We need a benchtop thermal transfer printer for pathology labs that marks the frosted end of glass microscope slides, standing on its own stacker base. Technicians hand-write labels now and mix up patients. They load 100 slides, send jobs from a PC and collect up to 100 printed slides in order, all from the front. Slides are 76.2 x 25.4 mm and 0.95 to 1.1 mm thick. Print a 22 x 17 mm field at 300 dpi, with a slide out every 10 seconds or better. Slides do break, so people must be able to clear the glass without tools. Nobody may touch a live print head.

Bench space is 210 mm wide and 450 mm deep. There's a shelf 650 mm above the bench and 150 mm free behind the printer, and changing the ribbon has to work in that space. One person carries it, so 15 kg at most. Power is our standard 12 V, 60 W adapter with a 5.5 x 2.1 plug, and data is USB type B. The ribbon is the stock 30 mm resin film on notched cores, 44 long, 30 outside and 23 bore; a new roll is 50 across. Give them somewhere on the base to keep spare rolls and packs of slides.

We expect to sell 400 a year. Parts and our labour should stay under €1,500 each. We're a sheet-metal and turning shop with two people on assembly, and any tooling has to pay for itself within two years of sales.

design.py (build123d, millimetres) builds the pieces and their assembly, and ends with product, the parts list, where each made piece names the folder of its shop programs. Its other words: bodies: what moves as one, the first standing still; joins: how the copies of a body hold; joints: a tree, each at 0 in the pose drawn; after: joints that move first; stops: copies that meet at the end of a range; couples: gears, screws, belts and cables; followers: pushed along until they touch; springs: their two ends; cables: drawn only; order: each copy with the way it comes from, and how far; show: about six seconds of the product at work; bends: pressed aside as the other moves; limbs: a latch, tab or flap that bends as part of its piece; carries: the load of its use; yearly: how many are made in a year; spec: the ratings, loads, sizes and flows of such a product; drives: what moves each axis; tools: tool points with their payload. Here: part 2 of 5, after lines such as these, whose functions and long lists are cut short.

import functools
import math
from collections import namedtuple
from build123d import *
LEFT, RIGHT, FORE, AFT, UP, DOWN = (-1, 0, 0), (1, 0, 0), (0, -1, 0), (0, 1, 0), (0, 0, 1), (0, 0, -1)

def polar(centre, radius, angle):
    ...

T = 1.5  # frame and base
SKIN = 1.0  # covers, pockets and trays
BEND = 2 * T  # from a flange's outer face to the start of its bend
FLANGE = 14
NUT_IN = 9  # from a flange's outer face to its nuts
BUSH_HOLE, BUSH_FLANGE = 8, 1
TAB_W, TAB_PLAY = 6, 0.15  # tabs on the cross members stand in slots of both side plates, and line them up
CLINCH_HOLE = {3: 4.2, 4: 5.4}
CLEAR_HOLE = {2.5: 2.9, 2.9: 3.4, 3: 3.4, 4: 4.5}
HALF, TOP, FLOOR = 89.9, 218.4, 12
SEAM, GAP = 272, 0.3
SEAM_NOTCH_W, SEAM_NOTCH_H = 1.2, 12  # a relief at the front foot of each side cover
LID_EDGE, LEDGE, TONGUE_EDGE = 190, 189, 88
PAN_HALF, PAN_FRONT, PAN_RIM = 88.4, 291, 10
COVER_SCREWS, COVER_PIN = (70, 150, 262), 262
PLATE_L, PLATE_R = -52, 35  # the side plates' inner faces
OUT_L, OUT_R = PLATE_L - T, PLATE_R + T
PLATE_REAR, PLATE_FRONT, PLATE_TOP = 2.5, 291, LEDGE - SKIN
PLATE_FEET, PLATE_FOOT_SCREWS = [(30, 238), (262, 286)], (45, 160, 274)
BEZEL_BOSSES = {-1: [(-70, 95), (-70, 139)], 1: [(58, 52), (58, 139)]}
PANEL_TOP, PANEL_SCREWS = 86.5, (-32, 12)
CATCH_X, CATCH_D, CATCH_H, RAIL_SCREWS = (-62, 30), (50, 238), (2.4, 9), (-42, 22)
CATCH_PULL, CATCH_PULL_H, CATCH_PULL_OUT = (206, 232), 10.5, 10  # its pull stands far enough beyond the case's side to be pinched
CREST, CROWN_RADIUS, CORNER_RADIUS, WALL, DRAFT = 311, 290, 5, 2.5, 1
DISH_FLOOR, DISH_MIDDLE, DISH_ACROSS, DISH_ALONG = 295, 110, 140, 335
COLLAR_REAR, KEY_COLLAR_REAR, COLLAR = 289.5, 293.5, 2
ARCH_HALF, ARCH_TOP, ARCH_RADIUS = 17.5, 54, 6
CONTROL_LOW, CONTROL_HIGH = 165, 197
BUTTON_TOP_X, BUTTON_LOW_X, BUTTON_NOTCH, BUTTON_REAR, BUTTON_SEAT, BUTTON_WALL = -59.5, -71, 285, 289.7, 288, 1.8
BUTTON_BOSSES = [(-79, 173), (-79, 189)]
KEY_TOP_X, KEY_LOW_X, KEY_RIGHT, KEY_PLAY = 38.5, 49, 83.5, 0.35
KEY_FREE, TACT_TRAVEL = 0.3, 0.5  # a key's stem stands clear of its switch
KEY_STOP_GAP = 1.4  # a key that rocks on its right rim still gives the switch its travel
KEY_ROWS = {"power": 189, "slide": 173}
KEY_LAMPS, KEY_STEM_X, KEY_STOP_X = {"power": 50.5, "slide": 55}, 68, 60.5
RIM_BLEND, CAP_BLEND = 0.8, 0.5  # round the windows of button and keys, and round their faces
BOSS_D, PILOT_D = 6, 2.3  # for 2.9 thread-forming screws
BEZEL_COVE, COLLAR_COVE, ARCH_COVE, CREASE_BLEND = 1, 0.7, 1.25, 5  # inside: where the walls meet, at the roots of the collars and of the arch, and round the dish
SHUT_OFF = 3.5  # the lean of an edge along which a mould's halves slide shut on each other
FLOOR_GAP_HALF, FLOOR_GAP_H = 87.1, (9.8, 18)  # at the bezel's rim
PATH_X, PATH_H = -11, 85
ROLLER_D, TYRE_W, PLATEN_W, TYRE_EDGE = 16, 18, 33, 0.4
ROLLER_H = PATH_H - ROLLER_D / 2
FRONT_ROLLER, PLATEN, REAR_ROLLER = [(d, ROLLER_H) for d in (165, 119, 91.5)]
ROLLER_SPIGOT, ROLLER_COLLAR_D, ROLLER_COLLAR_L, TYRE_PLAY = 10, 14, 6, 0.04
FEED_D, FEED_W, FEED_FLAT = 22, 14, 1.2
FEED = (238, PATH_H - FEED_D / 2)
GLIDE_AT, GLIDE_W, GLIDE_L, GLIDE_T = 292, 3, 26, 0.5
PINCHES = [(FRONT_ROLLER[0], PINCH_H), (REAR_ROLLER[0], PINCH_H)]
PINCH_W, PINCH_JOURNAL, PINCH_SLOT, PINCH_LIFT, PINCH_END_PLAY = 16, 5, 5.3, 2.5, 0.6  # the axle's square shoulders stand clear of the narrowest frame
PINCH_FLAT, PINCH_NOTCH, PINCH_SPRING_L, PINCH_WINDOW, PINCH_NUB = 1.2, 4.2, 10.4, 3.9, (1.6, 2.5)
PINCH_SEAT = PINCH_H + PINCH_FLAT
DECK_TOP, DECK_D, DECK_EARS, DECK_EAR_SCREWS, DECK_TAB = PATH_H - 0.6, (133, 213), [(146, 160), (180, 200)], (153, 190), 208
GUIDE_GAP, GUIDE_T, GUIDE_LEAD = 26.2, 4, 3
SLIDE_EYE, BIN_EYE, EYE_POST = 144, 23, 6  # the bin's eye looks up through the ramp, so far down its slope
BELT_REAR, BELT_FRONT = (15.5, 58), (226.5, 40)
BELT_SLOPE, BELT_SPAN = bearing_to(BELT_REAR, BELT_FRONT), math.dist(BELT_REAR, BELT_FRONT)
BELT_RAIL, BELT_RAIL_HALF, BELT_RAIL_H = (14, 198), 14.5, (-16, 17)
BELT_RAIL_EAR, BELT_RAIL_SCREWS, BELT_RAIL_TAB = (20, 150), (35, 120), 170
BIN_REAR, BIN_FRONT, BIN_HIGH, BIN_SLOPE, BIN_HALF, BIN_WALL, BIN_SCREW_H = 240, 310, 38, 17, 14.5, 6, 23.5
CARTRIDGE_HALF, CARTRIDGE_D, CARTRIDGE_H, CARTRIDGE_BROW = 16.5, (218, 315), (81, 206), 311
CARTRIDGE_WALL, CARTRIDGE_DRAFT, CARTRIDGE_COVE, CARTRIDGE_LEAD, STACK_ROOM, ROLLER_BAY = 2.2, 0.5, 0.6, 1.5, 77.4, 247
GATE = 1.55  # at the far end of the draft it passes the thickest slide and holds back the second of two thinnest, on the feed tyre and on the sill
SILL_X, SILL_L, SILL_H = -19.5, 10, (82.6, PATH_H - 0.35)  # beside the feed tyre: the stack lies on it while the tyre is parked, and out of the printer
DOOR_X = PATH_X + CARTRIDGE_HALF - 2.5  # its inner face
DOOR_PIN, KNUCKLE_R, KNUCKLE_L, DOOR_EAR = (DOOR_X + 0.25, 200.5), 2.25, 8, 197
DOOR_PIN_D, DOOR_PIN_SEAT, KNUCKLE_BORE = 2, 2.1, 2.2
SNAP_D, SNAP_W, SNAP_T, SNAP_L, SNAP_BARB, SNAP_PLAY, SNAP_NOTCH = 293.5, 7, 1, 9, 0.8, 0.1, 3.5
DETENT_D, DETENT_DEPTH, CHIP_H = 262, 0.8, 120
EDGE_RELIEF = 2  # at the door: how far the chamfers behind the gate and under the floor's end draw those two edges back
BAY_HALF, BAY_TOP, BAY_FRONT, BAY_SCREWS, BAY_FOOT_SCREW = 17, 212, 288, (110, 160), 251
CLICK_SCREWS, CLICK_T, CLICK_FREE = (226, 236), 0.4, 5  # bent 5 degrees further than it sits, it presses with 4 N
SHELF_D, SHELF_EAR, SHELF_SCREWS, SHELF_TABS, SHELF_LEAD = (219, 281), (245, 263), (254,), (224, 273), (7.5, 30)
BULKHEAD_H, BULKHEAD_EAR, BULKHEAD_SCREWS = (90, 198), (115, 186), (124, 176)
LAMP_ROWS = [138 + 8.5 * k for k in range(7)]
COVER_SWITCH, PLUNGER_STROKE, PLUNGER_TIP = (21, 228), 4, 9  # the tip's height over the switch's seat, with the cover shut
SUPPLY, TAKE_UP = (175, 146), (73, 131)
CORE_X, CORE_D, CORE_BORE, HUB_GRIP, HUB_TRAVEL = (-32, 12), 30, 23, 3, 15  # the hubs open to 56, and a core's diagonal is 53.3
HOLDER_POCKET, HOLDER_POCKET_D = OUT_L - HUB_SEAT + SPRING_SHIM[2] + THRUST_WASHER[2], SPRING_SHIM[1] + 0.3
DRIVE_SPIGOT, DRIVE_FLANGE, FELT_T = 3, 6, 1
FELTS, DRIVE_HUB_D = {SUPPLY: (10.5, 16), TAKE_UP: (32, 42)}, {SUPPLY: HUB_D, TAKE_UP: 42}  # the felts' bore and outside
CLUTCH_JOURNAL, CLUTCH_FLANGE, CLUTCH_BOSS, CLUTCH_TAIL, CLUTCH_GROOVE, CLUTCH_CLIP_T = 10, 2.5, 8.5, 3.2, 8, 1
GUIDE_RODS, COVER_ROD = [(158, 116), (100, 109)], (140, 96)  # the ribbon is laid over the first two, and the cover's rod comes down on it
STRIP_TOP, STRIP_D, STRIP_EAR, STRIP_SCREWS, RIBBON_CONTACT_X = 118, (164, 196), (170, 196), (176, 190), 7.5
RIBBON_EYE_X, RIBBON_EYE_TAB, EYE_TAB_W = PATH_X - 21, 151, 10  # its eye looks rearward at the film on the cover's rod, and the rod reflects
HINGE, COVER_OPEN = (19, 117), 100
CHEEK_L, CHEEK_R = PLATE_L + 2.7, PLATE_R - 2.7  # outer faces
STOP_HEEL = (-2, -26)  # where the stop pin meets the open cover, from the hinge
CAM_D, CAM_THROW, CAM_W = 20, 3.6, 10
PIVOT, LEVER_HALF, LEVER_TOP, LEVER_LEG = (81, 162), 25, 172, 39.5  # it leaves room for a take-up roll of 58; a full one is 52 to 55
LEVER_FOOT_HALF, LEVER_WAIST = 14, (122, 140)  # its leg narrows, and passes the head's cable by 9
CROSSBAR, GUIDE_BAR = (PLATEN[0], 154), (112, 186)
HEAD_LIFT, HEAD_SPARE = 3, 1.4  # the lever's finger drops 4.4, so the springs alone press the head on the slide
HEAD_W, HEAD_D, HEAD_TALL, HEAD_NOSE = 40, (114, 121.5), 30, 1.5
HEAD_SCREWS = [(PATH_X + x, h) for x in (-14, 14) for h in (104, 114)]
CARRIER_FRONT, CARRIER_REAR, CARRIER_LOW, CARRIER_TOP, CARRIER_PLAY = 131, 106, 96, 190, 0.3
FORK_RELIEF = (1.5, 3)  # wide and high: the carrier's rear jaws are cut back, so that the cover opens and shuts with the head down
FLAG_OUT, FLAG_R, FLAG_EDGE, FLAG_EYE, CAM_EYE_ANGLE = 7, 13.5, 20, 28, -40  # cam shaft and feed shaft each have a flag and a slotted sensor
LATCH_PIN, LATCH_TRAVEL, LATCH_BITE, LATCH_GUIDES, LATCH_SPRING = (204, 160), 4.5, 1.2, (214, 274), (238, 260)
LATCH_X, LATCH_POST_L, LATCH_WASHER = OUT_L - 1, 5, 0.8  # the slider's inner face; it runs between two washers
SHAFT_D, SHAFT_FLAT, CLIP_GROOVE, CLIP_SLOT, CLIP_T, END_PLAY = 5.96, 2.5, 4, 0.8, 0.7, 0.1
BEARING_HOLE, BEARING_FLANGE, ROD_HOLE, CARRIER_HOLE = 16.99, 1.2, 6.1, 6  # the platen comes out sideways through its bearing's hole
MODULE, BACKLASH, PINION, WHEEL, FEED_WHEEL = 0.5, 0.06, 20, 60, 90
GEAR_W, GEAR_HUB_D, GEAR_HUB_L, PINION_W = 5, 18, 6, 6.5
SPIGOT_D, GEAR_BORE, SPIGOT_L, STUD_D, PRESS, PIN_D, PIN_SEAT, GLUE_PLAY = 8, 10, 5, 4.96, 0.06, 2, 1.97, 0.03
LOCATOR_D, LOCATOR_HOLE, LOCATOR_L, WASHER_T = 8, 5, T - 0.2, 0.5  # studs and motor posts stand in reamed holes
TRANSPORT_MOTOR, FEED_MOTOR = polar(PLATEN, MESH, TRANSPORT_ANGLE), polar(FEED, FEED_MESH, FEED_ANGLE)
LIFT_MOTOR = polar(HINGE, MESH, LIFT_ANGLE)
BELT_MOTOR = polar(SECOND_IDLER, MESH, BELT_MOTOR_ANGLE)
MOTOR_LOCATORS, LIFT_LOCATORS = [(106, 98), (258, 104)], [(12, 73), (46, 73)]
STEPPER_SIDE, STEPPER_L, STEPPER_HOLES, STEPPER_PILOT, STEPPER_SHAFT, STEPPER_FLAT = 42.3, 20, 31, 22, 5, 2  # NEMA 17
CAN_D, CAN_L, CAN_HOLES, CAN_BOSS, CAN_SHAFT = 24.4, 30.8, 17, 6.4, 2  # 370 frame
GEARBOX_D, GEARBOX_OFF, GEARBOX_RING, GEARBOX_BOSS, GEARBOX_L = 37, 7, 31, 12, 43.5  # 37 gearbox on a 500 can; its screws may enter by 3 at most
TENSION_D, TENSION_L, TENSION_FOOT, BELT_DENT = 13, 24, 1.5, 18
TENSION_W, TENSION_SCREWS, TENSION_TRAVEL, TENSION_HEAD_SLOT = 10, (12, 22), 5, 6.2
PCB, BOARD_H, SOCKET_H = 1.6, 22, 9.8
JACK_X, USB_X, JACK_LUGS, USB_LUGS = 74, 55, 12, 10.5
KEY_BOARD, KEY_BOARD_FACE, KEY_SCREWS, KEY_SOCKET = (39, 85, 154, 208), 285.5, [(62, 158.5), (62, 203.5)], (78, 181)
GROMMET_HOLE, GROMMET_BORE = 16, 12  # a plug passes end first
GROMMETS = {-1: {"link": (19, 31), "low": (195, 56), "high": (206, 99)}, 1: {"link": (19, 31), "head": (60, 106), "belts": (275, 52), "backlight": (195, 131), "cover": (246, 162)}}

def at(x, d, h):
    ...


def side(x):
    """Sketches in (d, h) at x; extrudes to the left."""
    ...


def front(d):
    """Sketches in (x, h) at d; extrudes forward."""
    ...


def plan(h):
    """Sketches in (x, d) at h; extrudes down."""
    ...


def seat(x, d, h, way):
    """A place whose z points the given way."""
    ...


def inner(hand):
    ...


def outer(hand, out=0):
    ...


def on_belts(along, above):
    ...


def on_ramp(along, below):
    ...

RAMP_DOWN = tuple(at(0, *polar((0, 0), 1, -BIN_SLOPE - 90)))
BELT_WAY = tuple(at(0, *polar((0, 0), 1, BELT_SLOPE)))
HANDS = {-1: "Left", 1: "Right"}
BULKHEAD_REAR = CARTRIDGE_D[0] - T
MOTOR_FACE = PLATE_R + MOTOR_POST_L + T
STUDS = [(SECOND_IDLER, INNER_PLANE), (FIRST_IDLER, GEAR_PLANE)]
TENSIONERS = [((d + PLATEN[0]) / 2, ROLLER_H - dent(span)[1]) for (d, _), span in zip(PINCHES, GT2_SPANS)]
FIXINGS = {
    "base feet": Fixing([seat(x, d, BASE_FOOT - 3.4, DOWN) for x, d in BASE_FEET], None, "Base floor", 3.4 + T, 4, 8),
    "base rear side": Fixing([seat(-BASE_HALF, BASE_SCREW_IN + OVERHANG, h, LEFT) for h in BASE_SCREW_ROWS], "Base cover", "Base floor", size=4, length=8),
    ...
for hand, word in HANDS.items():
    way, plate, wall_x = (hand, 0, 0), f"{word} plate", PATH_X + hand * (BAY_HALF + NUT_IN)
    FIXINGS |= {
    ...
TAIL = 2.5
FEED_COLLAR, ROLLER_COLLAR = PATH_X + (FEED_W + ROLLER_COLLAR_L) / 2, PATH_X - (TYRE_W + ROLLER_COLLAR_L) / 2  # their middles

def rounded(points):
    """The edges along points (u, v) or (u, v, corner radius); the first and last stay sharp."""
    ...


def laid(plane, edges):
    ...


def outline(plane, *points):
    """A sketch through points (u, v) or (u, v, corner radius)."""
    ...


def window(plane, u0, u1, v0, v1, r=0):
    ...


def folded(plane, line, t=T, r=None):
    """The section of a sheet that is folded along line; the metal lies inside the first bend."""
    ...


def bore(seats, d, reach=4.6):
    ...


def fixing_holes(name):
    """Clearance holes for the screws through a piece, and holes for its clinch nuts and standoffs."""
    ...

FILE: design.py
def side_plate(hand):
    x, edge, low, high = inner(hand), inner(hand) + hand * FLANGE, FLOOR + T, PLATE_TOP
    face = side(max(x, outer(hand)))
    with BuildPart() as plate:
        extrude(outline(face, (PLATE_REAR, low + BEND, 2), (PLATE_FRONT - BEND, low + BEND), (PLATE_FRONT - BEND, high - BEND, 2), (PLATE_REAR, high - BEND, 5)), T)
        for rear, fore in PLATE_FEET:
            extrude(folded(front(rear), [(x, low + 8), (x, low), (edge, low)]), fore - rear)
        extrude(folded(front(24), [(x, high - 8), (x, high), (edge, high)]), SEAM - 28)
        for boss_x, h in BEZEL_BOSSES[hand]:
            extrude(folded(plan(h + 10), [(x, PLATE_FRONT - 8), (x, PLATE_FRONT), (boss_x + hand * 5, PLATE_FRONT)]), 20)
        with BuildSketch(face):
            with Locations(FEED, FRONT_ROLLER, REAR_ROLLER, BELT_REAR, BELT_FRONT, HINGE):
                Circle(BUSH_HOLE / 2)
            with Locations(PLATEN):
                Circle(BEARING_HOLE / 2)
            with Locations(*GUIDE_RODS):
                Circle(ROD_HOLE / 2)
            with Locations(*GROMMETS[hand].values()):
                Circle(GROMMET_HOLE / 2)
            with Locations((HINGE[0] / 2, HINGE[1])):  # the cam shaft enters from the rear, and its bushes lock it in
                Rectangle(HINGE[0], ROD_HOLE + 0.1)
            with Locations(*[(d, h - PINCH_JOURNAL / 2) for d, h in PINCHES]):  # the axle's slot, whose upper corners end its lift, and the spring's window
                Rectangle(PINCH_SLOT, PINCH_JOURNAL / 2 + PINCH_FLAT + PINCH_LIFT, align=(Align.CENTER, Align.MIN))
                Rectangle(PINCH_WINDOW, PINCH_JOURNAL / 2 + PINCH_FLAT + PINCH_SPRING_L, align=(Align.CENTER, Align.MIN))
            with Locations(*[(d, PINCH_SEAT + PINCH_SPRING_L) for d, _ in PINCHES]):
                Rectangle(*PINCH_NUB, align=(Align.CENTER, Align.MAX), mode=Mode.SUBTRACT)
            with Locations(SUPPLY, TAKE_UP):
                Circle((GEARBOX_BOSS + 0.3) / 2 if hand > 0 else HOLDER_POCKET_D / 2)
            with Locations(*(MOTOR_LOCATORS + LIFT_LOCATORS if hand > 0 else [place for place, _ in STUDS])):
                Circle(LOCATOR_HOLE / 2)
            with Locations((DECK_TAB, DECK_TOP - T / 2), *[(d, CARTRIDGE_H[0] - T / 2) for d in SHELF_TABS], Location(on_belts(BELT_RAIL_TAB, BELT_RAIL_H[0] - T / 2), BELT_SLOPE)):
                Rectangle(TAB_W + TAB_PLAY, T + TAB_PLAY)
            if hand < 0:
                with Locations(BELT_MOTOR):
                    Circle(CAN_BOSS / 2 + 0.1)
                with Locations(*TENSIONERS):  # for the heads of the studs' screws
                    SlotCenterToCenter(TENSION_TRAVEL, TENSION_HEAD_SLOT, rotation=90)
                with Locations((LATCH_PIN[0] - LATCH_TRAVEL / 2, LATCH_PIN[1])):
                    SlotCenterToCenter(LATCH_TRAVEL + 1, 4.6)
                with Locations((LATCH_SPRING[0], LATCH_PIN[1])):
                    Rectangle(LATCH_SPRING[1] - LATCH_SPRING[0] + 2, 6.6, align=(Align.MIN, Align.CENTER))
                    Rectangle(8, 2.2, mode=Mode.SUBTRACT)
        extrude(amount=T, mode=Mode.SUBTRACT)
        fixing_holes(f"{HANDS[hand]} plate")
    return plate.part


def make_left_plate():
    return side_plate(-1)


def make_right_plate():
    return side_plate(1)


def ears(top, span):
    """The section of a cross member, whose ears turn down against both side plates."""
    return folded(front(span[0]), [(PLATE_L, top - FLANGE), (PLATE_L, top), (PLATE_R, top), (PLATE_R, top - FLANGE)])


def tabs(top, d):
    """The sketch of a cross member's two tabs."""
    return window(plan(top), OUT_L, OUT_R, d - TAB_W / 2, d + TAB_W / 2, 0.5)


def make_slide_deck():
    left, right = RIBBON_EYE_X - EYE_TAB_W / 2, RIBBON_EYE_X + EYE_TAB_W / 2
    root = RIBBON_EYE_TAB - T + BEND
    with BuildPart() as deck:
        extrude(window(plan(DECK_TOP), PLATE_L + BEND, PLATE_R - BEND, *DECK_D), T)
        extrude(outline(plan(DECK_TOP), (7, DECK_D[0]), (7, 79, 2), (24, 79, 2), (24, DECK_D[0])), T)
        for span in DECK_EARS:
            extrude(ears(DECK_TOP, span), span[1] - span[0])
        extrude(tabs(DECK_TOP, DECK_TAB), T)
        extrude(window(plan(DECK_TOP), left - T, right + T, DECK_D[0], root), T, mode=Mode.SUBTRACT)
        extrude(folded(side(right), [(root + 2, DECK_TOP - T), (RIBBON_EYE_TAB - T, DECK_TOP - T), (RIBBON_EYE_TAB - T, COVER_ROD[1] + EYE_TAB_W / 2)]), EYE_TAB_W)
        with BuildSketch(plan(DECK_TOP)):
            with Locations((PATH_X - ROLLER_COLLAR_L / 2, FRONT_ROLLER[0])):
                RectangleRounded(TYRE_W + ROLLER_COLLAR_L + 5, 14, 1)
            with Locations((PATH_X, SLIDE_EYE)):
                SlotOverall(12, 4, rotation=90)
        extrude(amount=T, mode=Mode.SUBTRACT)
        fixing_holes("Slide deck")
    return deck.part


def make_shelf():
    """Its front edge is turned down, to lead the cartridge on."""
    top, (rear, fore), (lead, angle), half = CARTRIDGE_H[0], SHELF_D, SHELF_LEAD, BAY_HALF - 0.2
    with BuildPart() as shelf:
        extrude(window(plan(top), PLATE_L + BEND, PLATE_R - BEND, rear, fore - BEND), T)
        extrude(folded(side(PATH_X + half), [(fore - 8, top), (fore, top), polar((fore, top), lead, -angle)]), 2 * half)
        extrude(ears(top, SHELF_EAR), SHELF_EAR[1] - SHELF_EAR[0])
        for d in SHELF_TABS:
            extrude(tabs(top, d), T)
        with BuildSketch(plan(top)):
            with Locations((FEED_COLLAR - TYRE_W / 2, FEED[0])):  # the feed roller lifts out through it
                RectangleRounded(TYRE_W + ROLLER_COLLAR_L + 1, FEED_D + 1, 1)
        extrude(amount=T, mode=Mode.SUBTRACT)
        fixing_holes("Shelf")
    return shelf.part


def make_sensor_strip():
    with BuildPart() as strip:
        extrude(window(plan(STRIP_TOP), PLATE_L + BEND, PLATE_R - BEND, *STRIP_D), T)
        extrude(ears(STRIP_TOP, STRIP_EAR), STRIP_EAR[1] - STRIP_EAR[0])
        fixing_holes("Sensor strip")
    return strip.part


def across_belts(along):
    """Sketches in (x, height over the belt rollers' line); extrudes down the slope."""
    return Plane(at(0, *on_belts(along, 0)), RIGHT, BELT_WAY)


def belt_rail(hand):
    """A wall beside the belts, a web to the side plate, and an ear and a tab that hold it there."""
    x, wall, (low, top), (rear, fore), ear = inner(hand), PATH_X + hand * BELT_RAIL_HALF, BELT_RAIL_H, BELT_RAIL, BELT_RAIL_EAR
    edge = x - hand * BEND
    with BuildPart() as rail:
        extrude(folded(across_belts(rear), [(wall, top), (wall, low - T), (edge, low - T)]), fore - rear)
        extrude(folded(across_belts(ear[0]), [(x, low - FLANGE), (x, low), (x - hand * 8, low)]), ear[1] - ear[0])
        extrude(window(across_belts(BELT_RAIL_TAB - TAB_W / 2), outer(hand), edge, low - T, low), TAB_W)
        fixing_holes(f"{HANDS[hand]} belt rail")
    return rail.part


def make_left_belt_rail():
    return belt_rail(-1)


def make_right_belt_rail():
    return belt_rail(1)


def make_tension_plate():
    """Its stud stands at the origin, and x points down."""
    length = TENSION_SCREWS[1] + TENSION_TRAVEL / 2
    with BuildPart() as plate:
        with BuildSketch():
            with Locations((length / 2, 0)):
                SlotCenterToCenter(length, TENSION_W)
            Circle(CLEAR_HOLE[3] / 2, mode=Mode.SUBTRACT)
            with Locations((sum(TENSION_SCREWS) / 2, 0)):
                SlotCenterToCenter(TENSION_SCREWS[1] - TENSION_SCREWS[0] + TENSION_TRAVEL, CLEAR_HOLE[3], mode=Mode.SUBTRACT)
        extrude(amount=T)
    return plate.part


def make_bulkhead():
    rear, (low, top) = BULKHEAD_REAR, BULKHEAD_H
    with BuildPart() as wall:
        extrude(window(front(rear), PLATE_L + BEND, PLATE_R - BEND, low, top - BEND), T)
        extrude(folded(plan(BULKHEAD_EAR[1]), [(PLATE_L, rear + FLANGE), (PLATE_L, rear), (PLATE_R, rear), (PLATE_R, rear + FLANGE)]), BULKHEAD_EAR[1] - BULKHEAD_EAR[0])
        extrude(folded(side(COVER_SWITCH[0] + 9), [(rear, top - 8), (rear, top), (COVER_SWITCH[1] + 9, top)]), 18)
        bore([seat(*COVER_SWITCH, top, UP)], 8.2)
        bore([seat(PATH_X, rear, h, AFT) for h in LAMP_ROWS], 5)
        bore([seat(PATH_X, rear, CHIP_H, AFT)], 8)
        fixing_holes("Bulkhead")
    return wall.part


def bay_wall(hand):
    x, rear, low = PATH_X + hand * BAY_HALF, CARTRIDGE_D[0], CARTRIDGE_H[0]
    edge = x + hand * FLANGE
    with BuildPart() as wall:
        extrude(outline(side(max(x, x + hand * T)), (rear + BEND, low + BEND, 2), (BAY_FRONT, low + BEND, 2), (BAY_FRONT, BAY_TOP - BEND, 2), (rear + BEND, BAY_TOP - BEND)), T)
        extrude(folded(front(BAY_FOOT_SCREW - 8), [(x, low + 8), (x, low), (edge, low)]), 30)
        extrude(folded(plan(BAY_SCREWS[1] + 8), [(x, rear + 8), (x, rear), (edge, rear)]), BAY_SCREWS[1] - BAY_SCREWS[0] + 16)
        if hand < 0:
            extrude(folded(front(rear + BEND), [(x - T, BAY_TOP - 8), (x - T, BAY_TOP), (PATH_X + 8, BAY_TOP)]), 21)
            extrude(window(front(rear), edge, x - BEND, CHIP_H + 1, CHIP_H + 11), T, mode=Mode.SUBTRACT)
        fixing_holes(f"{HANDS[hand]} bay wall")
    return wall.part


def make_left_bay_wall():
    return bay_wall(-1)


def make_right_bay_wall():
    return bay_wall(1)


def make_click_spring():
    """A leaf whose vee drops into the groove on top of the cartridge"""
    top, tip = BAY_TOP - T, CARTRIDGE_H[1] - 0.9
    with BuildPart() as leaf:
        extrude(folded(side(PATH_X + 5), [(CLICK_SCREWS[0] - 5, top), (DETENT_D - 12, top), (DETENT_D, tip + CLICK_T), (DETENT_D + 9, tip + 4.5)], CLICK_T, 4 * CLICK_T), 10)
        fixing_holes("Click spring")
    return leaf.part


def make_bin():
    """Its PTFE coat lets glass slide from 6 degrees"""
    lip = polar((BIN_REAR, BIN_HIGH), (BIN_FRONT - BIN_REAR) / math.cos(math.radians(BIN_SLOPE)), -BIN_SLOPE)
    start = Plane(at(0, *polar((BIN_REAR, BIN_HIGH), 4, -BIN_SLOPE)), RIGHT, at(0, *polar((0, 0), 1, -BIN_SLOPE)))
    left, right, flat = PATH_X - BIN_HALF, PATH_X + BIN_HALF, BIN_HALF - 2 * SKIN
    with BuildPart() as tray:
        extrude(folded(side(PATH_X + flat), [(BIN_REAR, BIN_SCREW_H - 5), (BIN_REAR, BIN_HIGH), lip, (lip[0], lip[1] - 6)], SKIN), 2 * flat)
        extrude(folded(start, [(left, BIN_WALL - SKIN), (left, -SKIN), (right, -SKIN), (right, BIN_WALL - SKIN)], SKIN), BIN_FRONT - BIN_REAR - 4)
        bore([seat(PATH_X, *on_ramp(BIN_EYE, 0), RAMP_DOWN)], 6)
        fixing_holes("Bin")
    return tray.part


def make_catch_tray():
    """Its left end slopes up to the pull, and the glass is tipped out over it."""
    (left, right), (rear, fore), (low, high), b = CATCH_X, CATCH_D, CATCH_H, 2 * SKIN
    pull, arm, toe = -HALF - CATCH_PULL_OUT, CATCH_PULL_H - SKIN, left + high - low  # at 45 degrees
    with BuildPart() as tray:
        extrude(folded(front(rear + b), [(toe + b, low), (right, low), (right, high)], SKIN), fore - rear - 2 * b)
        extrude(folded(side(right - b), [(rear, high), (rear, low), (fore, low), (fore, high)], SKIN), right - toe - 2 * b)
        for d in (rear, fore - SKIN):
            extrude(outline(front(d), (toe + b, high), (left, high), (toe - b - 0.5, low + b + 0.5), (toe + b, low + b + 0.5)), SKIN)
        extrude(folded(front(rear + b), [(toe + b, low), (toe, low), (left + b, high - b)], SKIN), fore - rear - 2 * b)
        extrude(folded(front(CATCH_PULL[0]), [(toe + b, low), (toe, low), (toe - arm + low, arm), (pull, arm)], SKIN), CATCH_PULL[1] - CATCH_PULL[0])
        fillet(tray.edges().filter_by(Axis.Z).group_by(Axis.X)[0], 4)
    return tray.part


def make_tray_rail():
    """The rear rail; the front one is the same, turned about."""
    web = CATCH_D[0] - GAP - SKIN
    with BuildPart() as rail:
        extrude(folded(side(RAIL_SCREWS[1] + 8), [(web - 13, FLOOR), (web + SKIN, FLOOR), (web + SKIN, CATCH_H[0]), (web + 8, CATCH_H[0])], SKIN), RAIL_SCREWS[1] - RAIL_SCREWS[0] + 16)
        fixing_holes("Tray rail")
    return rail.part


def make_motor_plate():
    with BuildPart() as plate:
        extrude(outline(side(MOTOR_FACE), (100, 69, 5), (186, 69, 5), (206, 80, 5), (264, 80, 5), (264, 128, 5), (192, 128, 5), (172, 115, 5), (100, 115, 5)), T)
        bore([seat(MOTOR_FACE, *m, RIGHT) for m in (TRANSPORT_MOTOR, FEED_MOTOR)], STEPPER_PILOT + 0.1)
        bore([seat(MOTOR_FACE, *p, RIGHT) for p in MOTOR_LOCATORS], LOCATOR_HOLE)
        fixing_holes("Motor plate")
    return plate.part


def make_lift_motor_plate():
    with BuildPart() as plate:
        extrude(outline(side(MOTOR_FACE), (6, 67, 5), (52, 67, 5), (52, 120, 5), (35, 142, 5), (23, 142, 5), (6, 120, 5)), T)
        bore([seat(MOTOR_FACE, *LIFT_MOTOR, RIGHT)], STEPPER_PILOT + 0.1)
        bore([seat(MOTOR_FACE, *p, RIGHT) for p in LIFT_LOCATORS], LOCATOR_HOLE)
        fixing_holes("Lift motor plate")
    return plate.part


# Covers
def side_cover(hand):
    x, low, b, fore = hand * HALF, FLOOR - SKIN, 2 * SKIN, SEAM - GAP
    pin_x, brow = inner(hand) + hand * NUT_IN, LEDGE - 3
    with BuildPart() as cover:
        extrude(folded(plan(brow), [(x, fore), (x, 0), (inner(hand), 0)], SKIN), brow - low - b)
        extrude(outline(side(max(x, x - hand * SKIN)), (b, brow), (fore, brow), (fore, LEDGE - b), (14, LEDGE - b)), SKIN)
        extrude(folded(front(14), [(x, LEDGE - 8), (x, LEDGE), (outer(hand), LEDGE)], SKIN), fore - 14)
        extrude(folded(front(b), [(x, low + 8), (x, low), (x - hand * 16, low)], SKIN), fore - b)
        extrude(outline(plan(LEDGE), (pin_x - 3.2, fore), (pin_x - 2.3, fore - 3), (pin_x - 2.3, COVER_PIN - 3), (pin_x + 2.3, COVER_PIN - 3), (pin_x + 2.3, fore - 3), (pin_x + 3.2, fore)), SKIN, mode=Mode.SUBTRACT)
        extrude(window(side(HALF), fore - SEAM_NOTCH_W, fore, low, low + SEAM_NOTCH_H), 2 * HALF, mode=Mode.SUBTRACT)
        if hand > 0:
            bore([seat(JACK_X, 0, BOARD_H + PCB + 6.5, AFT)], 10)
            extrude(window(front(0), USB_X - 6.7, USB_X + 6.7, BOARD_H + PCB - 0.5, BOARD_H + PCB + 11.7, 0.5), SKIN, mode=Mode.SUBTRACT)
        fixing_holes(f"{HANDS[hand]} cover")
    return cover.part


def make_left_cover():
    return side_cover(-1)


def make_right_cover():
    return side_cover(1)


def make_rear_panel():
    left, right = PLATE_L + GAP, PLATE_R - GAP
    with BuildPart() as panel:
        extrude(window(front(0), left + 2 * SKIN, right - 2 * SKIN, FLOOR, PANEL_TOP), SKIN)
        extrude(folded(plan(PANEL_TOP - 5), [(left, 8), (left, 0), (right, 0), (right, 8)], SKIN), 39)
        fixing_holes("Rear panel")
    return panel.part


def make_lid():
    b, fore = 2 * SKIN, SEAM - GAP
    with BuildPart() as lid:
        extrude(folded(front(b), [(-HALF, LID_EDGE), (-HALF, TOP), (HALF, TOP), (HALF, LID_EDGE)], SKIN), fore - b)
        extrude(folded(side(HALF - b), [(10, TOP), (0, TOP), (0, LID_EDGE)], SKIN), 2 * (HALF - b))
        extrude(outline(front(0), (PLATE_L + 0.7, LID_EDGE), (PLATE_L + 0.7, HINGE[1] + 6), (CHEEK_L, HINGE[1]), (CHEEK_L, TONGUE_EDGE, 2),
                        (CHEEK_R, TONGUE_EDGE, 2), (CHEEK_R, HINGE[1]), (PLATE_R - 0.7, HINGE[1] + 6), (PLATE_R - 0.7, LID_EDGE)), SKIN)
        for x in (HALF, SKIN - HALF):  # the skirts close the rear corners
            extrude(window(side(x), 0, b, LID_EDGE, TOP - b - 0.5), SKIN)
    return lid.part


def cheek(hand):
    """A side of the cover's inner frame; the right one carries the roof, the left one the hook."""
    x, top, heel = CHEEK_R if hand > 0 else CHEEK_L, TOP - SKIN, HINGE[0] + STOP_HEEL[0] - CLINCH_HOLE[3] / 2
    face, (pin_d, pin_h), (rod_d, rod_h), rear = side(max(x, x - hand * T)), LATCH_PIN, COVER_ROD, 3
    ledge, fore = pin_h - CLINCH_HOLE[3] / 2, pin_d + 9 if hand < 0 else pin_d - 6
    hook = [(pin_d + 2.6, 166, 1), (pin_d + 2.6, ledge), (pin_d - LATCH_BITE, ledge), (pin_d - LATCH_BITE, ledge - 1), (pin_d + 5, ledge - 8, 1), (fore, ledge - 8, 2)] if hand < 0 else [(fore, 166, 4)]
    with BuildPart() as frame:
        extrude(outline(face, (rear, top - BEND), (rear, TONGUE_EDGE, 1), (heel, TONGUE_EDGE, 1), (heel, 104, 2), (31, 104, 9), (34, 149, 8), (97, 149, 3), (106, 140, 3), (rod_d - 7, 140, 4), (rod_d - 7, rod_h - 6, 6), (rod_d + 7, rod_h - 6, 6), (rod_d + 7, 166, 4), *hook, (fore, top - BEND)), T)
        extrude(folded(front(rear), [(x, top - 8), (x, top), (CHEEK_L + FLANGE + (2 if hand > 0 else 0), top)]), fore - rear)
        with BuildSketch(face):
            with Locations(HINGE):
                Circle(BUSH_HOLE / 2)
            with Locations(PIVOT, COVER_ROD):
                Circle(ROD_HOLE / 2)
            with Locations(*[(d, h - (HEAD_LIFT + HEAD_SPARE) / 2) for d, h in (CROSSBAR, GUIDE_BAR)]):
                SlotCenterToCenter(HEAD_LIFT + HEAD_SPARE + 1.6, 6.2, rotation=90)
        extrude(amount=T, mode=Mode.SUBTRACT)
        fixing_holes("Cover frame" if hand > 0 else "Latch cheek")
    return frame.part


def make_cover_frame():
    return cheek(1)


def make_latch_cheek():
    return cheek(-1)


def make_switch_tongue():
    """Welded under the lid, it presses the cover switch through the slot of its guard."""
    (x, d), top = COVER_SWITCH, TOP - SKIN
    with BuildPart() as tongue:
        extrude(folded(front(d - 5), [(x - SKIN / 2, PLUNGER_SEAT + PLUNGER_TIP), (x - SKIN / 2, top), (x + 8, top)], SKIN), 10)
    return tongue.part


# Head lift and latch
def make_head_carrier():
    left, right, d = CHEEK_L + T + CARRIER_PLAY, CHEEK_R - T - CARRIER_PLAY, PLATEN[0]
    tip, jaw, root = ROLLER_H + HEAD_LIFT - 1, 3.15, CARRIER_FRONT - BEND
    with BuildPart() as carrier:
        extrude(folded(plan(CARRIER_TOP - BEND), [(left, root - 2), (left, CARRIER_FRONT), (right, CARRIER_FRONT), (right, root - 2)]), CARRIER_TOP - BEND - CARRIER_LOW)
        extrude(folded(side(right - BEND - 6), [(CARRIER_FRONT, CARRIER_TOP - 8), (CARRIER_FRONT, CARRIER_TOP), (GUIDE_BAR[0] + 4.5, CARRIER_TOP)]), right - left - 2 * BEND - 12)
        for x in (left + T, right):  # each side ends in a fork; the springs and the drag of printing hold its front jaw against the platen's shaft
            extrude(outline(side(x), (root, CARRIER_LOW), (root, CARRIER_TOP - BEND), (root - 8, GUIDE_BAR[1] + 7, 3), (CARRIER_REAR, GUIDE_BAR[1] + 7, 4), (CARRIER_REAR, CARRIER_LOW + 8, 4), (d - 7, CARRIER_LOW - 4, 4), (d - 7, tip, 1),
                            (d - jaw - FORK_RELIEF[0], tip), (d - jaw, tip + FORK_RELIEF[1]), (d - jaw, tip + 6, 2), (d + jaw, tip + 6, 2), (d + jaw, tip + 0.5), (d + jaw + 1, tip), (d + 7, tip, 1), (d + 7, CARRIER_LOW - 4)), T)
            bore([seat(x, *p, RIGHT) for p in (CROSSBAR, GUIDE_BAR)], CARRIER_HOLE)
        fixing_holes("Head carrier")
    return carrier.part

def make_lift_lever():
    left, right, foot = PATH_X - LEVER_HALF, PATH_X + LEVER_HALF, HINGE[1] - CAM_THROW - CAM_D / 2
    rear, fore, root, finger = LEVER_LEG + 5, 100, LEVER_TOP - BEND, CROSSBAR[1] - SHAFT_D / 2
    with BuildPart() as lever:
        extrude(folded(side(right - BEND), [(fore, LEVER_TOP), (LEVER_LEG - T, LEVER_TOP), (LEVER_LEG - T, foot), (HINGE[0] - 9, foot)]), right - left - 2 * BEND)
        for hand in HANDS:
            waist, edge = PATH_X + hand * LEVER_FOOT_HALF, PATH_X + hand * (LEVER_HALF - BEND)
            extrude(outline(front(0), (waist, foot - 2 * T), (waist, LEVER_WAIST[0]), (edge, LEVER_WAIST[1]), (edge, foot - 2 * T)), LEVER_LEG, mode=Mode.SUBTRACT)
        extrude(folded(front(rear), [(left, root - 2), (left, LEVER_TOP), (right, LEVER_TOP), (right, root - 2)]), fore - rear)
        for x in (left + T, right):
            extrude(outline(side(x), (rear, root), (rear, PIVOT[1] - 2, 3), (PIVOT[0] - 6, PIVOT[1] - 7, 10), (fore - 6, PIVOT[1] - 7, 6), (fore + 4, finger - 8, 6), (CROSSBAR[0] + 5, finger - 6, 3), (CROSSBAR[0] + 5, finger, 1), (fore + 10, finger, 3), (fore, root)), T)
            bore([seat(x, *PIVOT, RIGHT)], ROD_HOLE)
    return lever.part


def make_cam_flag():
    with BuildPart() as flag:
        with BuildSketch():
            Circle(FLAG_R)
            Rectangle(2 * FLAG_R, FLAG_R, align=(Align.CENTER, Align.MAX), rotation=FLAG_EDGE, mode=Mode.SUBTRACT)
            Circle(7)
        extrude(amount=T)
        with BuildSketch():
            Circle(ROD_HOLE / 2)
            with Locations((SHAFT_FLAT + 0.05, 0)):
                Rectangle(2, 6, align=(Align.MIN, Align.CENTER), mode=Mode.SUBTRACT)
        extrude(amount=T, mode=Mode.SUBTRACT)
    return flag.part


def make_latch_slider():
    (pin_d, h), root, (low, high) = LATCH_PIN, BUTTON_SEAT - BEND, (BUTTON_BOSSES[0][1] - 5, BUTTON_BOSSES[1][1] + 5)
    with BuildPart() as slider:
        extrude(outline(side(LATCH_X), (pin_d - 6, h - 8, 3), (root, h - 8, 3), (root, high), (root - 8, high, 2), (root - 8, h + 8, 3), (pin_d - 6, h + 8, 3)), T)
        extrude(folded(plan(high), [(LATCH_X, root - 2), (LATCH_X, BUTTON_SEAT), (BUTTON_BOSSES[0][0] - 5, BUTTON_SEAT)]), high - low)
        with BuildSketch(side(LATCH_X)):
            with Locations(*[(d + LATCH_TRAVEL / 2, h) for d in LATCH_GUIDES]):
                SlotCenterToCenter(LATCH_TRAVEL - 0.2, 4.4)
            with Locations((LATCH_SPRING[1], h)):
                Rectangle(LATCH_SPRING[1] - LATCH_SPRING[0] + 2, 6.6, align=(Align.MAX, Align.CENTER))
                Rectangle(8, 2.2, mode=Mode.SUBTRACT)
        extrude(amount=T, mode=Mode.SUBTRACT)
        fixing_holes("Latch slider")
    return slider.part


def make_head_block():
    with BuildPart() as block:
        extrude(window(front(HEAD_D[1]), PATH_X - HEAD_W / 2, PATH_X + HEAD_W / 2, HEAD_SCREWS[0][1] - 5, HEAD_SCREWS[1][1] + 5), CARRIER_FRONT - T - HEAD_D[1])
        bore(FIXINGS["head"].seats, CLEAR_HOLE[3], 12)
    return block.part


def guide(name, *points):
    with BuildPart() as block:
        extrude(outline(plan(DECK_TOP + GUIDE_T), *points), GUIDE_T)
        bore(FIXINGS[name].seats, CLEAR_HOLE[3], GUIDE_T + 1)
    return block.part


def make_right_guide():
    edge, rear, fore = PATH_X + GUIDE_GAP / 2, DECK_D[0] + 3, DECK_D[1] - 1
    return guide("Right guide", (edge + 1, rear, 1), (PLATE_R - 4, rear, 2), (PLATE_R - 4, fore, 2), (edge + GUIDE_LEAD, fore, 1), (edge, fore - 32), (edge, rear + 8))


def make_left_guide():
    edge, rear, fore = PATH_X - GUIDE_GAP / 2, FRONT_ROLLER[0] + 10, DECK_D[1] - 1
    return guide("Left guide", (edge, rear, 1), (edge, rear + 10), (edge - GUIDE_LEAD, fore, 1), (edge - 13, fore, 2), (edge - 13, rear, 2))


def make_rear_guide():
    edge, rear, fore = PATH_X + GUIDE_GAP / 2, REAR_ROLLER[0] - 13, REAR_ROLLER[0] + 13
    return guide("Rear guide", (edge + 1, rear, 1), (24, rear, 2), (24, fore, 2), (edge + GUIDE_LEAD, fore, 1), (edge, fore - 9), (edge, rear + 6))


# Mouldings
BEZEL_REAR, BEZEL_LOW = SEAM + GAP, FLOOR - SKIN


@functools.cache
def bezel_skin(inset=0, lean=0):
    """The bezel as a solid: a drafted block, crowned in front, with the dish round the cartridge. lean: of its left side, from the button's notch forward."""
    rear = BEZEL_REAR - bool(inset)
    with BuildPart() as skin:
        extrude(window(front(rear), inset - HALF, HALF - inset, BEZEL_LOW + inset, TOP - inset), CREST - rear + 2, taper=DRAFT)
        if lean:
            notch = (inset - HALF + (BUTTON_NOTCH - rear) * math.tan(math.radians(DRAFT)), BUTTON_NOTCH)
            extrude(outline(plan(TOP), polar(notch, -5, 90 - lean), polar(notch, 30, 90 - lean), (-HALF, CREST + 4)), TOP, mode=Mode.SUBTRACT)
        with Locations(Location(at(0, CREST - CROWN_RADIUS, DISH_MIDDLE), (0, 0, 90))):
            Cylinder(CROWN_RADIUS - inset, 2 * TOP, mode=Mode.INTERSECT)
        fillet([e for e in skin.edges() if e.center().Y < -BUTTON_NOTCH - 1 and e.bounding_box().size.Z > 100], CORNER_RADIUS - inset)
        if not inset:
            fillet([e for e in skin.edges() if e.center().Y < -rear - 1 and e.bounding_box().size.Z < 2], 1.5)
        with Locations(Plane(at(PATH_X, DISH_FLOOR + DISH_ALONG, DISH_MIDDLE), FORE, RIGHT)):
            Torus(DISH_ALONG - DISH_ACROSS, DISH_ACROSS + inset, mode=Mode.SUBTRACT)
    return skin.part


def flared(sketch, length=30):
    """A prism that widens forward by the draft."""
    return extrude(sketch, length, taper=-DRAFT, mode=Mode.PRIVATE)


def cartridge_mouth(grow=0):
    half = CARTRIDGE_HALF + 0.5 + grow
    return flared(window(front(COLLAR_REAR), PATH_X - half, PATH_X + half, CARTRIDGE_H[0] - 0.4 - grow, CARTRIDGE_H[1] + 0.6 + grow, 0.8 + grow))


def bin_arch(grow=0):
    half, low = ARCH_HALF + grow, BEZEL_LOW - 5
    return flared(outline(front(COLLAR_REAR + 2), (PATH_X - half, low), (PATH_X + half, low), (PATH_X + half, ARCH_TOP + grow, ARCH_RADIUS + grow), (PATH_X - half, ARCH_TOP + grow, ARCH_RADIUS + grow)))


def button_shape(d, grow):
    return outline(front(d), (-HALF - 5, CONTROL_LOW - grow), (BUTTON_LOW_X + grow * 0.7, CONTROL_LOW - grow, 1.5), (BUTTON_TOP_X + grow * 1.4, CONTROL_HIGH + grow, 1.5), (-HALF - 5, CONTROL_HIGH + grow))


def key_shape(d, low, high, grow):
    def edge(h):
        return KEY_LOW_X + (KEY_TOP_X - KEY_LOW_X) * (h - CONTROL_LOW) / (CONTROL_HIGH - CONTROL_LOW) - 1.05 * grow
    r = max(1 + grow, 0.6)
    return outline(front(d), (edge(low), low, r), (KEY_RIGHT + grow, low, r), (KEY_RIGHT + grow, high, r), (edge(high), high, r))


def key_window(grow=0):
    return flared(key_shape(KEY_COLLAR_REAR, CONTROL_LOW - grow, CONTROL_HIGH + grow, grow))


def button_window():
    return flared(button_shape(BUTTON_NOTCH, 0))


def collared_openings():
    return [cartridge_mouth(), bin_arch(), key_window()]


def floor_gap():
    """Where the floor pan enters the bezel's bottom wall."""
    return extrude(window(front(SEAM), -FLOOR_GAP_HALF, FLOOR_GAP_HALF, *FLOOR_GAP_H), PAN_FRONT + 0.5 - SEAM, taper=SHUT_OFF, mode=Mode.PRIVATE)


def post(x, d, h, across, length=25):
    """A boss that grows forward from d."""
    return Solid.make_cone(across / 2, across / 2 + length * math.tan(math.radians(DRAFT / 2)), length, Plane(at(x, d, h), z_dir=FORE))


def pilot(x, d, h, wall=WALL):
    """A boss's hole, cored down to the wall."""
    return Solid.make_cone(PILOT_D / 2 + 0.04, PILOT_D / 2 - 0.18, 25, Plane(at(x, d, h), z_dir=FORE)) & bezel_skin(wall)


BEZEL_SCREWS = [(x, PLATE_FRONT, h) for hand in HANDS for x, h in BEZEL_BOSSES[hand]] + [(x, KEY_BOARD_FACE, h) for x, h in KEY_SCREWS]


def face_edges(part, prism, skin=None):
    """The edges of a part where the sides of a prism meet the bezel's face, or another skin."""
    box, shells = prism.bounding_box(), (prism.shell(), (skin or bezel_skin()).shell())
    near = part.edges().filter_by_position(Axis.X, box.min.X - 1, box.max.X + 1).filter_by_position(Axis.Z, box.min.Z - 1, box.max.Z + 1)
    return near.filter_by(lambda e: all(shell.distance_to(e @ u) < 0.01 for shell in shells for u in (0.25, 0.75)))


def bezel_room():
    """The bezel's hollow round its three collars, with its corners coved."""
    blank, collars = bezel_skin(WALL, SHUT_OFF), [(cartridge_mouth(COLLAR), COLLAR_COVE), (key_window(1.5), COLLAR_COVE), (bin_arch(COLLAR), ARCH_COVE)]
    with BuildPart(mode=Mode.PRIVATE) as room:
        add(blank)
        skin = fillet([e for e in room.faces().filter_by(GeomType.TORUS).edges() if e.bounding_box().size.Z > 100], CREASE_BLEND)
        for collar, cove in collars:
            add(collar, mode=Mode.SUBTRACT)
            fillet([e for e in face_edges(room, collar, skin) if e.bounding_box().max.Z > FLOOR + WALL], cove)
        for end in (0, -1):  # the bottom wall and the top wall
            fillet([e for e in room.faces().sort_by(Axis.Z)[end].edges() if e.center().Y < -BEZEL_REAR], BEZEL_COVE)
    return room.part


def make_bezel():
    room, bosses = bezel_room(), [post(*p, BOSS_D) & bezel_skin(WALL / 2) for p in BEZEL_SCREWS]
    holes, windows = [*collared_openings(), button_window(), floor_gap(), *[pilot(*p) for p in BEZEL_SCREWS]], (key_window(), button_window())
    with BuildPart() as bezel:
        add(bezel_skin())
        add(room, mode=Mode.SUBTRACT)
        add(bosses)
        add(holes, mode=Mode.SUBTRACT)
        for opening in windows:
            fillet(face_edges(bezel, opening), RIM_BLEND)
    return bezel.part


def coved(room, rear, radius):
    """A cap's hollow, with its corners forward of rear rounded."""
    return room.solid().fillet(radius, [e for e in room.edges() if e.bounding_box().max.Y < -rear])


def button_room(wall):
    room = extrude(button_shape(BUTTON_REAR - 1, -KEY_PLAY - wall), 25, taper=DRAFT / 2, mode=Mode.PRIVATE) & bezel_skin(wall)
    return coved(room, BUTTON_REAR, 0.5)


def make_release_button():
    room, bosses = button_room(BUTTON_WALL), [post(x, BUTTON_SEAT, h, BOSS_D) & bezel_skin(WALL / 2) for x, h in BUTTON_BOSSES]
    holes = [pilot(x, BUTTON_SEAT, h, BUTTON_WALL) for x, h in BUTTON_BOSSES]
    with BuildPart() as button:
        blank = extrude(button_shape(BUTTON_REAR, -KEY_PLAY), 25, taper=DRAFT / 2)
        add(bezel_skin(), mode=Mode.INTERSECT)
        fillet([e for e in face_edges(button, blank) if e.center().Y < -BUTTON_REAR - GAP], CAP_BLEND)
        add(room, mode=Mode.SUBTRACT)
        add(bosses)
        add(holes, mode=Mode.SUBTRACT)
    return button.part


KEY_MIDDLE, KEY_RIM, KEY_WALL, TACT_H = (CONTROL_LOW + CONTROL_HIGH) / 2, 1.4, 1.5, 5


def key_span(name, inset):
    return (KEY_MIDDLE + inset - 0.15, CONTROL_HIGH - inset) if name == "power" else (CONTROL_LOW + inset, KEY_MIDDLE - inset + 0.15)


def key_room(name, wall):
    inset = KEY_PLAY + wall
    room = extrude(key_shape(KEY_COLLAR_REAR - KEY_RIM - 1, *key_span(name, inset), -inset), 25, taper=DRAFT / 2, mode=Mode.PRIVATE) & bezel_skin(wall)
    return coved(room, KEY_COLLAR_REAR, 0.4)


def key(name):
    (low, high), h = key_span(name, KEY_PLAY), KEY_ROWS[name]
    room, stems = key_room(name, KEY_WALL), [post(x, KEY_BOARD_FACE + gap, h, 2) & bezel_skin(KEY_WALL / 2) for x, gap in ((KEY_STEM_X, TACT_H + KEY_FREE), (KEY_STOP_X, KEY_STOP_GAP))]
    with BuildPart() as cap:
        blank = extrude(key_shape(KEY_COLLAR_REAR, low, high, -KEY_PLAY), 25, taper=DRAFT / 2)
        add(bezel_skin(), mode=Mode.INTERSECT)
        fillet(face_edges(cap, blank), CAP_BLEND)
        extrude(key_shape(KEY_COLLAR_REAR - KEY_RIM, low - (1.5 if name == "slide" else 0.1), high + (1.5 if name == "power" else 0.1), 1.2), KEY_RIM)  # the rim that keeps it in
        add(room, mode=Mode.SUBTRACT)
        add(stems)
        bore([seat(KEY_LAMPS[name], CREST - 6, h, FORE)], 3.4)
    return cap.part


def make_power_key():
    return key("power")


def make_slide_key():
    return key("slide")


CARTRIDGE_LEFT, CARTRIDGE_RIGHT = PATH_X - CARTRIDGE_HALF, PATH_X + CARTRIDGE_HALF
STACK_REAR = CARTRIDGE_D[0] + CARTRIDGE_WALL
STACK_FRONT = STACK_REAR + STACK_ROOM
STACK_LEFT, STACK_ROOF = CARTRIDGE_LEFT + 2.5, CARTRIDGE_H[1] - 2.5
STACK_FLOOR = CARTRIDGE_H[0] + CARTRIDGE_WALL  # the tail of the thickest slide, once off the glide strip, hangs 0.35 over its highest edge
GLIDE_RIB, DOOR_FACE, DOOR_PIN_L = PATH_H - GLIDE_T - 0.25, DOOR_X + 0.1, 81.5  # the draft lifts the rib's far end to the feed tyre's level
SNAP_TOP, SNAP_CREST = CARTRIDGE_H[0] + SNAP_T, DOOR_FACE - SNAP_L


def cartridge_shape(x, rear, low, high, inset=0, groove=False):
    """The cartridge from the side: square at the rear, with a lead-in above and below, and bowed in front."""
    lead = CARTRIDGE_LEAD
    heel = [(rear, high), (rear, low)] if inset else [(rear + lead, high), (rear, high - lead), (rear, low + lead), (rear + lead, low)]
    toe, brow = CARTRIDGE_D[1] - inset, CARTRIDGE_BROW - inset
    dip = [(DETENT_D + 2, high), (DETENT_D, high - DETENT_DEPTH), (DETENT_D - 2, high)] if groove else []
    bow = Edge.make_three_point_arc((toe, low), ((toe + brow) / 2 + 1, (low + high) / 2), (brow, high))
    return laid(side(x), [bow, *rounded([(brow, high), *dip, *heel, (toe, low)])])


def cartridge_rooms():
    """The stack's room, open to the feed roller and the gate, and the hollow grip."""
    rear, low, depth = CARTRIDGE_D[0] - 3, CARTRIDGE_H[0] - 3, DOOR_X - STACK_LEFT
    floor = [(ROLLER_BAY + CARTRIDGE_LEAD, low), (ROLLER_BAY + CARTRIDGE_LEAD, CARTRIDGE_H[0]), (ROLLER_BAY, CARTRIDGE_H[0] + CARTRIDGE_LEAD), (ROLLER_BAY, STACK_FLOOR)]
    rib = [(GLIDE_AT - 5, STACK_FLOOR), (GLIDE_AT - 3, GLIDE_RIB), (STACK_FRONT, GLIDE_RIB)]
    stack = outline(side(DOOR_X), (rear, low), *floor, *rib, (STACK_FRONT, STACK_ROOF), (STACK_REAR, STACK_ROOF), (STACK_REAR, PATH_H + GATE), (rear, PATH_H + GATE))
    grip = cartridge_shape(DOOR_X, STACK_FRONT + CARTRIDGE_WALL, STACK_FLOOR, STACK_ROOF, CARTRIDGE_WALL)
    rooms = [extrude(sketch, depth, taper=CARTRIDGE_DRAFT, mode=Mode.PRIVATE).solid() for sketch in (stack, grip)]
    return [room.fillet(CARTRIDGE_COVE, room.faces().sort_by(Axis.X)[0].edges()) for room in rooms]


def edge_reliefs():
    """Chamfers behind the gate and under the floor's end, which fade toward the far wall so that both edges lean; and the room outside, from one to the other."""
    sections, (rear, _), (low, _) = [], CARTRIDGE_D, CARTRIDGE_H
    for x in (DOOR_X, STACK_LEFT):
        lean, draft = [(DOOR_X - x) * math.tan(math.radians(angle)) for angle in (SHUT_OFF, CARTRIDGE_DRAFT)]
        brow, toe, out = PATH_H + GATE + EDGE_RELIEF - lean, ROLLER_BAY + CARTRIDGE_LEAD + EDGE_RELIEF - lean, 6 - lean
        sections.append(outline(side(x), (rear - out, low - out), (toe, low - out), (toe, low + draft), (ROLLER_BAY - 1, low + CARTRIDGE_LEAD - 2 * draft),
                                (rear + EDGE_RELIEF - 4 * draft, PATH_H), (rear + draft, brow), (rear - out, brow)))
    return loft(sections, ruled=True, mode=Mode.PRIVATE)


def finger_dent(x):
    with BuildSketch(side(x + 0.5), mode=Mode.PRIVATE) as dent:
        with Locations((CARTRIDGE_D[1] - 8, CARTRIDGE_H[0] + 31)):
            SlotOverall(22, 6, rotation=90)
    return dent.sketch


def door_pin_seat(d=DOOR_PIN_SEAT, lead=1):
    """The way of the door's pin, from lead behind the cartridge through the stack's two end walls."""
    return Solid.make_cylinder(d / 2, lead + DOOR_PIN_L + 1, Plane(at(DOOR_PIN[0], CARTRIDGE_D[0] - lead, DOOR_PIN[1]), z_dir=FORE))


def snap_channel():
    """Under the floor: shallow over the snap's tongue, and deep beyond the step that its barb hooks on."""
    step, half, rise = SNAP_CREST + SNAP_BARB - SNAP_PLAY / 2, SNAP_W / 2 + GAP, SNAP_BARB + SNAP_PLAY
    shallow, deep = [window(side(x), SNAP_D - half, SNAP_D + half, CARTRIDGE_H[0] - 1, SNAP_TOP + high) for x, high in ((DOOR_X, SNAP_PLAY / 2), (step, SNAP_PLAY + rise))]
    with BuildPart(mode=Mode.PRIVATE) as channel:
        extrude(deep, step - CARTRIDGE_LEFT, taper=-CARTRIDGE_DRAFT)
        extrude(outline(front(SNAP_D - SNAP_W), (step, SNAP_TOP + SNAP_PLAY), (step, SNAP_TOP + SNAP_PLAY + 2), (step - 2, SNAP_TOP + SNAP_PLAY + 2)), 2 * SNAP_W, mode=Mode.SUBTRACT)
        extrude(shallow, DOOR_X - CARTRIDGE_LEFT, taper=-CARTRIDGE_DRAFT)
    return channel.part


def snap_plan():
    """The snap and its notch from above: they narrow toward the barb."""
    corners = [polar((DOOR_FACE, SNAP_D + way * SNAP_W / 2), along, way * SHUT_OFF) for way in (-1, 1) for along in (way * 2 * SNAP_L, -way * 2 * SNAP_L)]
    return outline(plan(PATH_H + SNAP_NOTCH), *corners)


def snap_window():
    """The nail notch over the snap, through which the mould forms its barb."""
    mouth, head = CARTRIDGE_RIGHT + 1, SNAP_TOP + SNAP_NOTCH
    with BuildPart(mode=Mode.PRIVATE) as notch:
        extrude(outline(front(SNAP_D - SNAP_W), (mouth, SNAP_TOP), (mouth, head), (SNAP_CREST, head - (mouth - SNAP_CREST) * math.tan(math.radians(SHUT_OFF))), (SNAP_CREST, SNAP_TOP)), 2 * SNAP_W)
        extrude(snap_plan(), 3 * SNAP_NOTCH, mode=Mode.INTERSECT)
    return notch.part


def snap_tongue():
    low, tip, crest = CARTRIDGE_H[0], SNAP_CREST - 2, SNAP_TOP + SNAP_BARB
    with BuildPart(mode=Mode.PRIVATE) as tongue:
        extrude(window(side(DOOR_FACE), SNAP_D - SNAP_W, SNAP_D + SNAP_W, low, crest + 1), DOOR_FACE - tip, taper=CARTRIDGE_DRAFT)
        extrude(snap_plan(), 3 * SNAP_NOTCH, mode=Mode.INTERSECT)
        extrude(outline(front(SNAP_D - SNAP_W), (DOOR_FACE, low), (DOOR_FACE, SNAP_TOP), (SNAP_CREST + SNAP_BARB, SNAP_TOP), (SNAP_CREST, crest), (SNAP_CREST - 0.3, crest), (tip, SNAP_TOP - 0.2), (tip, low)), 2 * SNAP_W, mode=Mode.INTERSECT)
    return tongue.part


def rear_lead(hand):
    """The lead-in on an upright rear edge of the cartridge."""
    x, rear, lead = PATH_X + hand * CARTRIDGE_HALF, CARTRIDGE_D[0], CARTRIDGE_LEAD
    extrude(outline(plan(TOP), (x + hand, rear - 1), (x + hand, rear + lead + 1), (x - hand * (lead + 1), rear - 1)), TOP, mode=Mode.SUBTRACT)


def make_cartridge_body():
    (low, high), rooms, rear, lead = CARTRIDGE_H, [*cartridge_rooms(), edge_reliefs()], CARTRIDGE_D[0], CARTRIDGE_LEAD
    seats = [door_pin_seat(), snap_channel()]
    with BuildPart() as body:
        extrude(cartridge_shape(DOOR_X, CARTRIDGE_D[0], low, high, groove=True), DOOR_X - CARTRIDGE_LEFT, taper=CARTRIDGE_DRAFT)
        add(rooms, mode=Mode.SUBTRACT)
        top_rim = body.faces().filter_by(Axis.X).group_by(Axis.X)[-1]
        ear = [f for rim in top_rim for f in (rim & window(side(DOOR_X), 200, 320, DOOR_EAR, high + 1)).faces()]
        extrude(ear, CARTRIDGE_RIGHT - DOOR_X, dir=RIGHT)  # the roof and the ears of the door's hinge
        extrude(outline(side(STACK_LEFT), (rear + 2 * lead, low + 1), (rear + 3 * lead, low), (ROLLER_BAY - 2, low), (ROLLER_BAY - 1, low + 1)), STACK_LEFT - CARTRIDGE_LEFT)  # it stands on this heel, under the gate
        extrude(window(side(STACK_LEFT), rear + lead, rear + lead + SILL_L, *SILL_H), STACK_LEFT - SILL_X, taper=CARTRIDGE_DRAFT)
        extrude(finger_dent(CARTRIDGE_LEFT), 1, mode=Mode.SUBTRACT)
        rear_lead(-1)
        add(seats, mode=Mode.SUBTRACT)
    return body.part


def door_blank():
    rear, fore, (pin_x, pin_h) = STACK_REAR + GAP, STACK_FRONT - GAP, DOOR_PIN
    notch, tongue = snap_window(), snap_tongue()
    with BuildPart() as door:
        extrude(cartridge_shape(CARTRIDGE_RIGHT, CARTRIDGE_D[0], *CARTRIDGE_H), CARTRIDGE_RIGHT - DOOR_FACE)
        extrude(window(side(CARTRIDGE_RIGHT), 200, 320, DOOR_EAR - 0.9, TOP), 3, mode=Mode.SUBTRACT)
        extrude(window(side(CARTRIDGE_RIGHT), rear, fore, DOOR_EAR - 2, pin_h - 1.2), CARTRIDGE_RIGHT - DOOR_FACE)
        for d in (rear, fore - KNUCKLE_L):
            extrude(outline(front(d), (CARTRIDGE_RIGHT, pin_h - KNUCKLE_R), (CARTRIDGE_RIGHT, pin_h + KNUCKLE_R, KNUCKLE_R), (pin_x - KNUCKLE_R, pin_h + KNUCKLE_R, KNUCKLE_R), (pin_x - KNUCKLE_R, pin_h - KNUCKLE_R, 1)), KNUCKLE_L)
        extrude(finger_dent(CARTRIDGE_RIGHT), 1, mode=Mode.SUBTRACT)
        rear_lead(1)
        add(notch, mode=Mode.SUBTRACT)
        add(tongue)
    return door.part


def make_cartridge_door():
    blank, bores = door_blank(), door_pin_seat(KNUCKLE_BORE)
    with BuildPart() as door:
        add(blank)
        add(bores, mode=Mode.SUBTRACT)
    return door.part


def make_door_pin():
    return make_sleeve(0, DOOR_PIN_D, DOOR_PIN_L)


def tyre(width, bore_d, d=ROLLER_D):
    with BuildPart() as sleeve:
        Cylinder(d / 2, width)
        chamfer(sleeve.edges().filter_by(GeomType.CIRCLE), TYRE_EDGE)
        Hole(bore_d / 2)
    return sleeve.part


def make_roller_tyre():
    return tyre(TYRE_W, ROLLER_SPIGOT + TYRE_PLAY)


def make_feed_tyre():
    """It is bonded with its flat in line with its hub's set screw."""
    with BuildPart() as sleeve:
        add(tyre(FEED_W, ROLLER_SPIGOT + TYRE_PLAY, FEED_D))
        with Locations((FEED_D / 2, 0, 0)):
            Box(2 * FEED_FLAT, FEED_D, FEED_W, mode=Mode.SUBTRACT)
    return sleeve.part


def make_platen_tyre():
    return tyre(PLATEN_W, 6 + TYRE_PLAY)


# Turned pieces: the outside as (radius, z) from z = 0, the bore, and grooves as (z from, z to, floor radius)
Turned = namedtuple("Turned", "outside bore grooves", defaults=(0, ()))


def stepped(*steps, edge=0.3):
    """Steps of (diameter, length), with the outer corners chamfered."""
    points, z, sizes = [], 0, [0, *[d for d, _ in steps], 0]
    for (d, length), before, after in zip(steps, sizes, sizes[2:]):
        points += [(d / 2 - edge, z), (d / 2, z + edge)] if d > before and edge else [(d / 2, z)]
        z += length
        points += [(d / 2, z - edge), (d / 2 - edge, z)] if d > after and edge else [(d / 2, z)]
    return points


def gear_d(teeth):
    return MODULE * (teeth + 2)


def stud(plane):
    journal = SPIGOT_L + PINION_W + END_PLAY
    groove = LOCATOR_L + plane + journal
    return Turned(stepped((STUD_D, LOCATOR_L), (LOCATOR_D, plane), (STUD_D, journal + TAIL)), 0, [(groove, groove + CLIP_SLOT, CLIP_GROOVE / 2)])


def belt_groove(z, cord, pitch):
    return z - cord / 2 - 0.075, z + cord / 2 + 0.075, (pitch - cord) / 2


def drive_hub_sizes(spool):
    return Turned(stepped((CORE_BORE - 0.2, DRIVE_SPIGOT), (DRIVE_HUB_D[spool], DRIVE_FLANGE), edge=0.5), CLUTCH_JOURNAL + 0.1)


def clutch_hub_sizes(spool):
    steps = [(FELTS[spool][1], CLUTCH_FLANGE), (GEAR_HUB_D, CLUTCH_BOSS)] if FELTS[spool][1] > GEAR_HUB_D else [(GEAR_HUB_D, CLUTCH_FLANGE + CLUTCH_BOSS)]
    return Turned(stepped((CLUTCH_JOURNAL, CLUTCH_FACE), *steps), HUB_BORE, [(CLUTCH_CLIP - 0.05, CLUTCH_CLIP + CLUTCH_CLIP_T, CLUTCH_GROOVE / 2)])


STUD_THREAD, HUB_BORE = 6, 6.02
TENSION_GROOVE = TENSION_FOOT + TENSION_L + END_PLAY
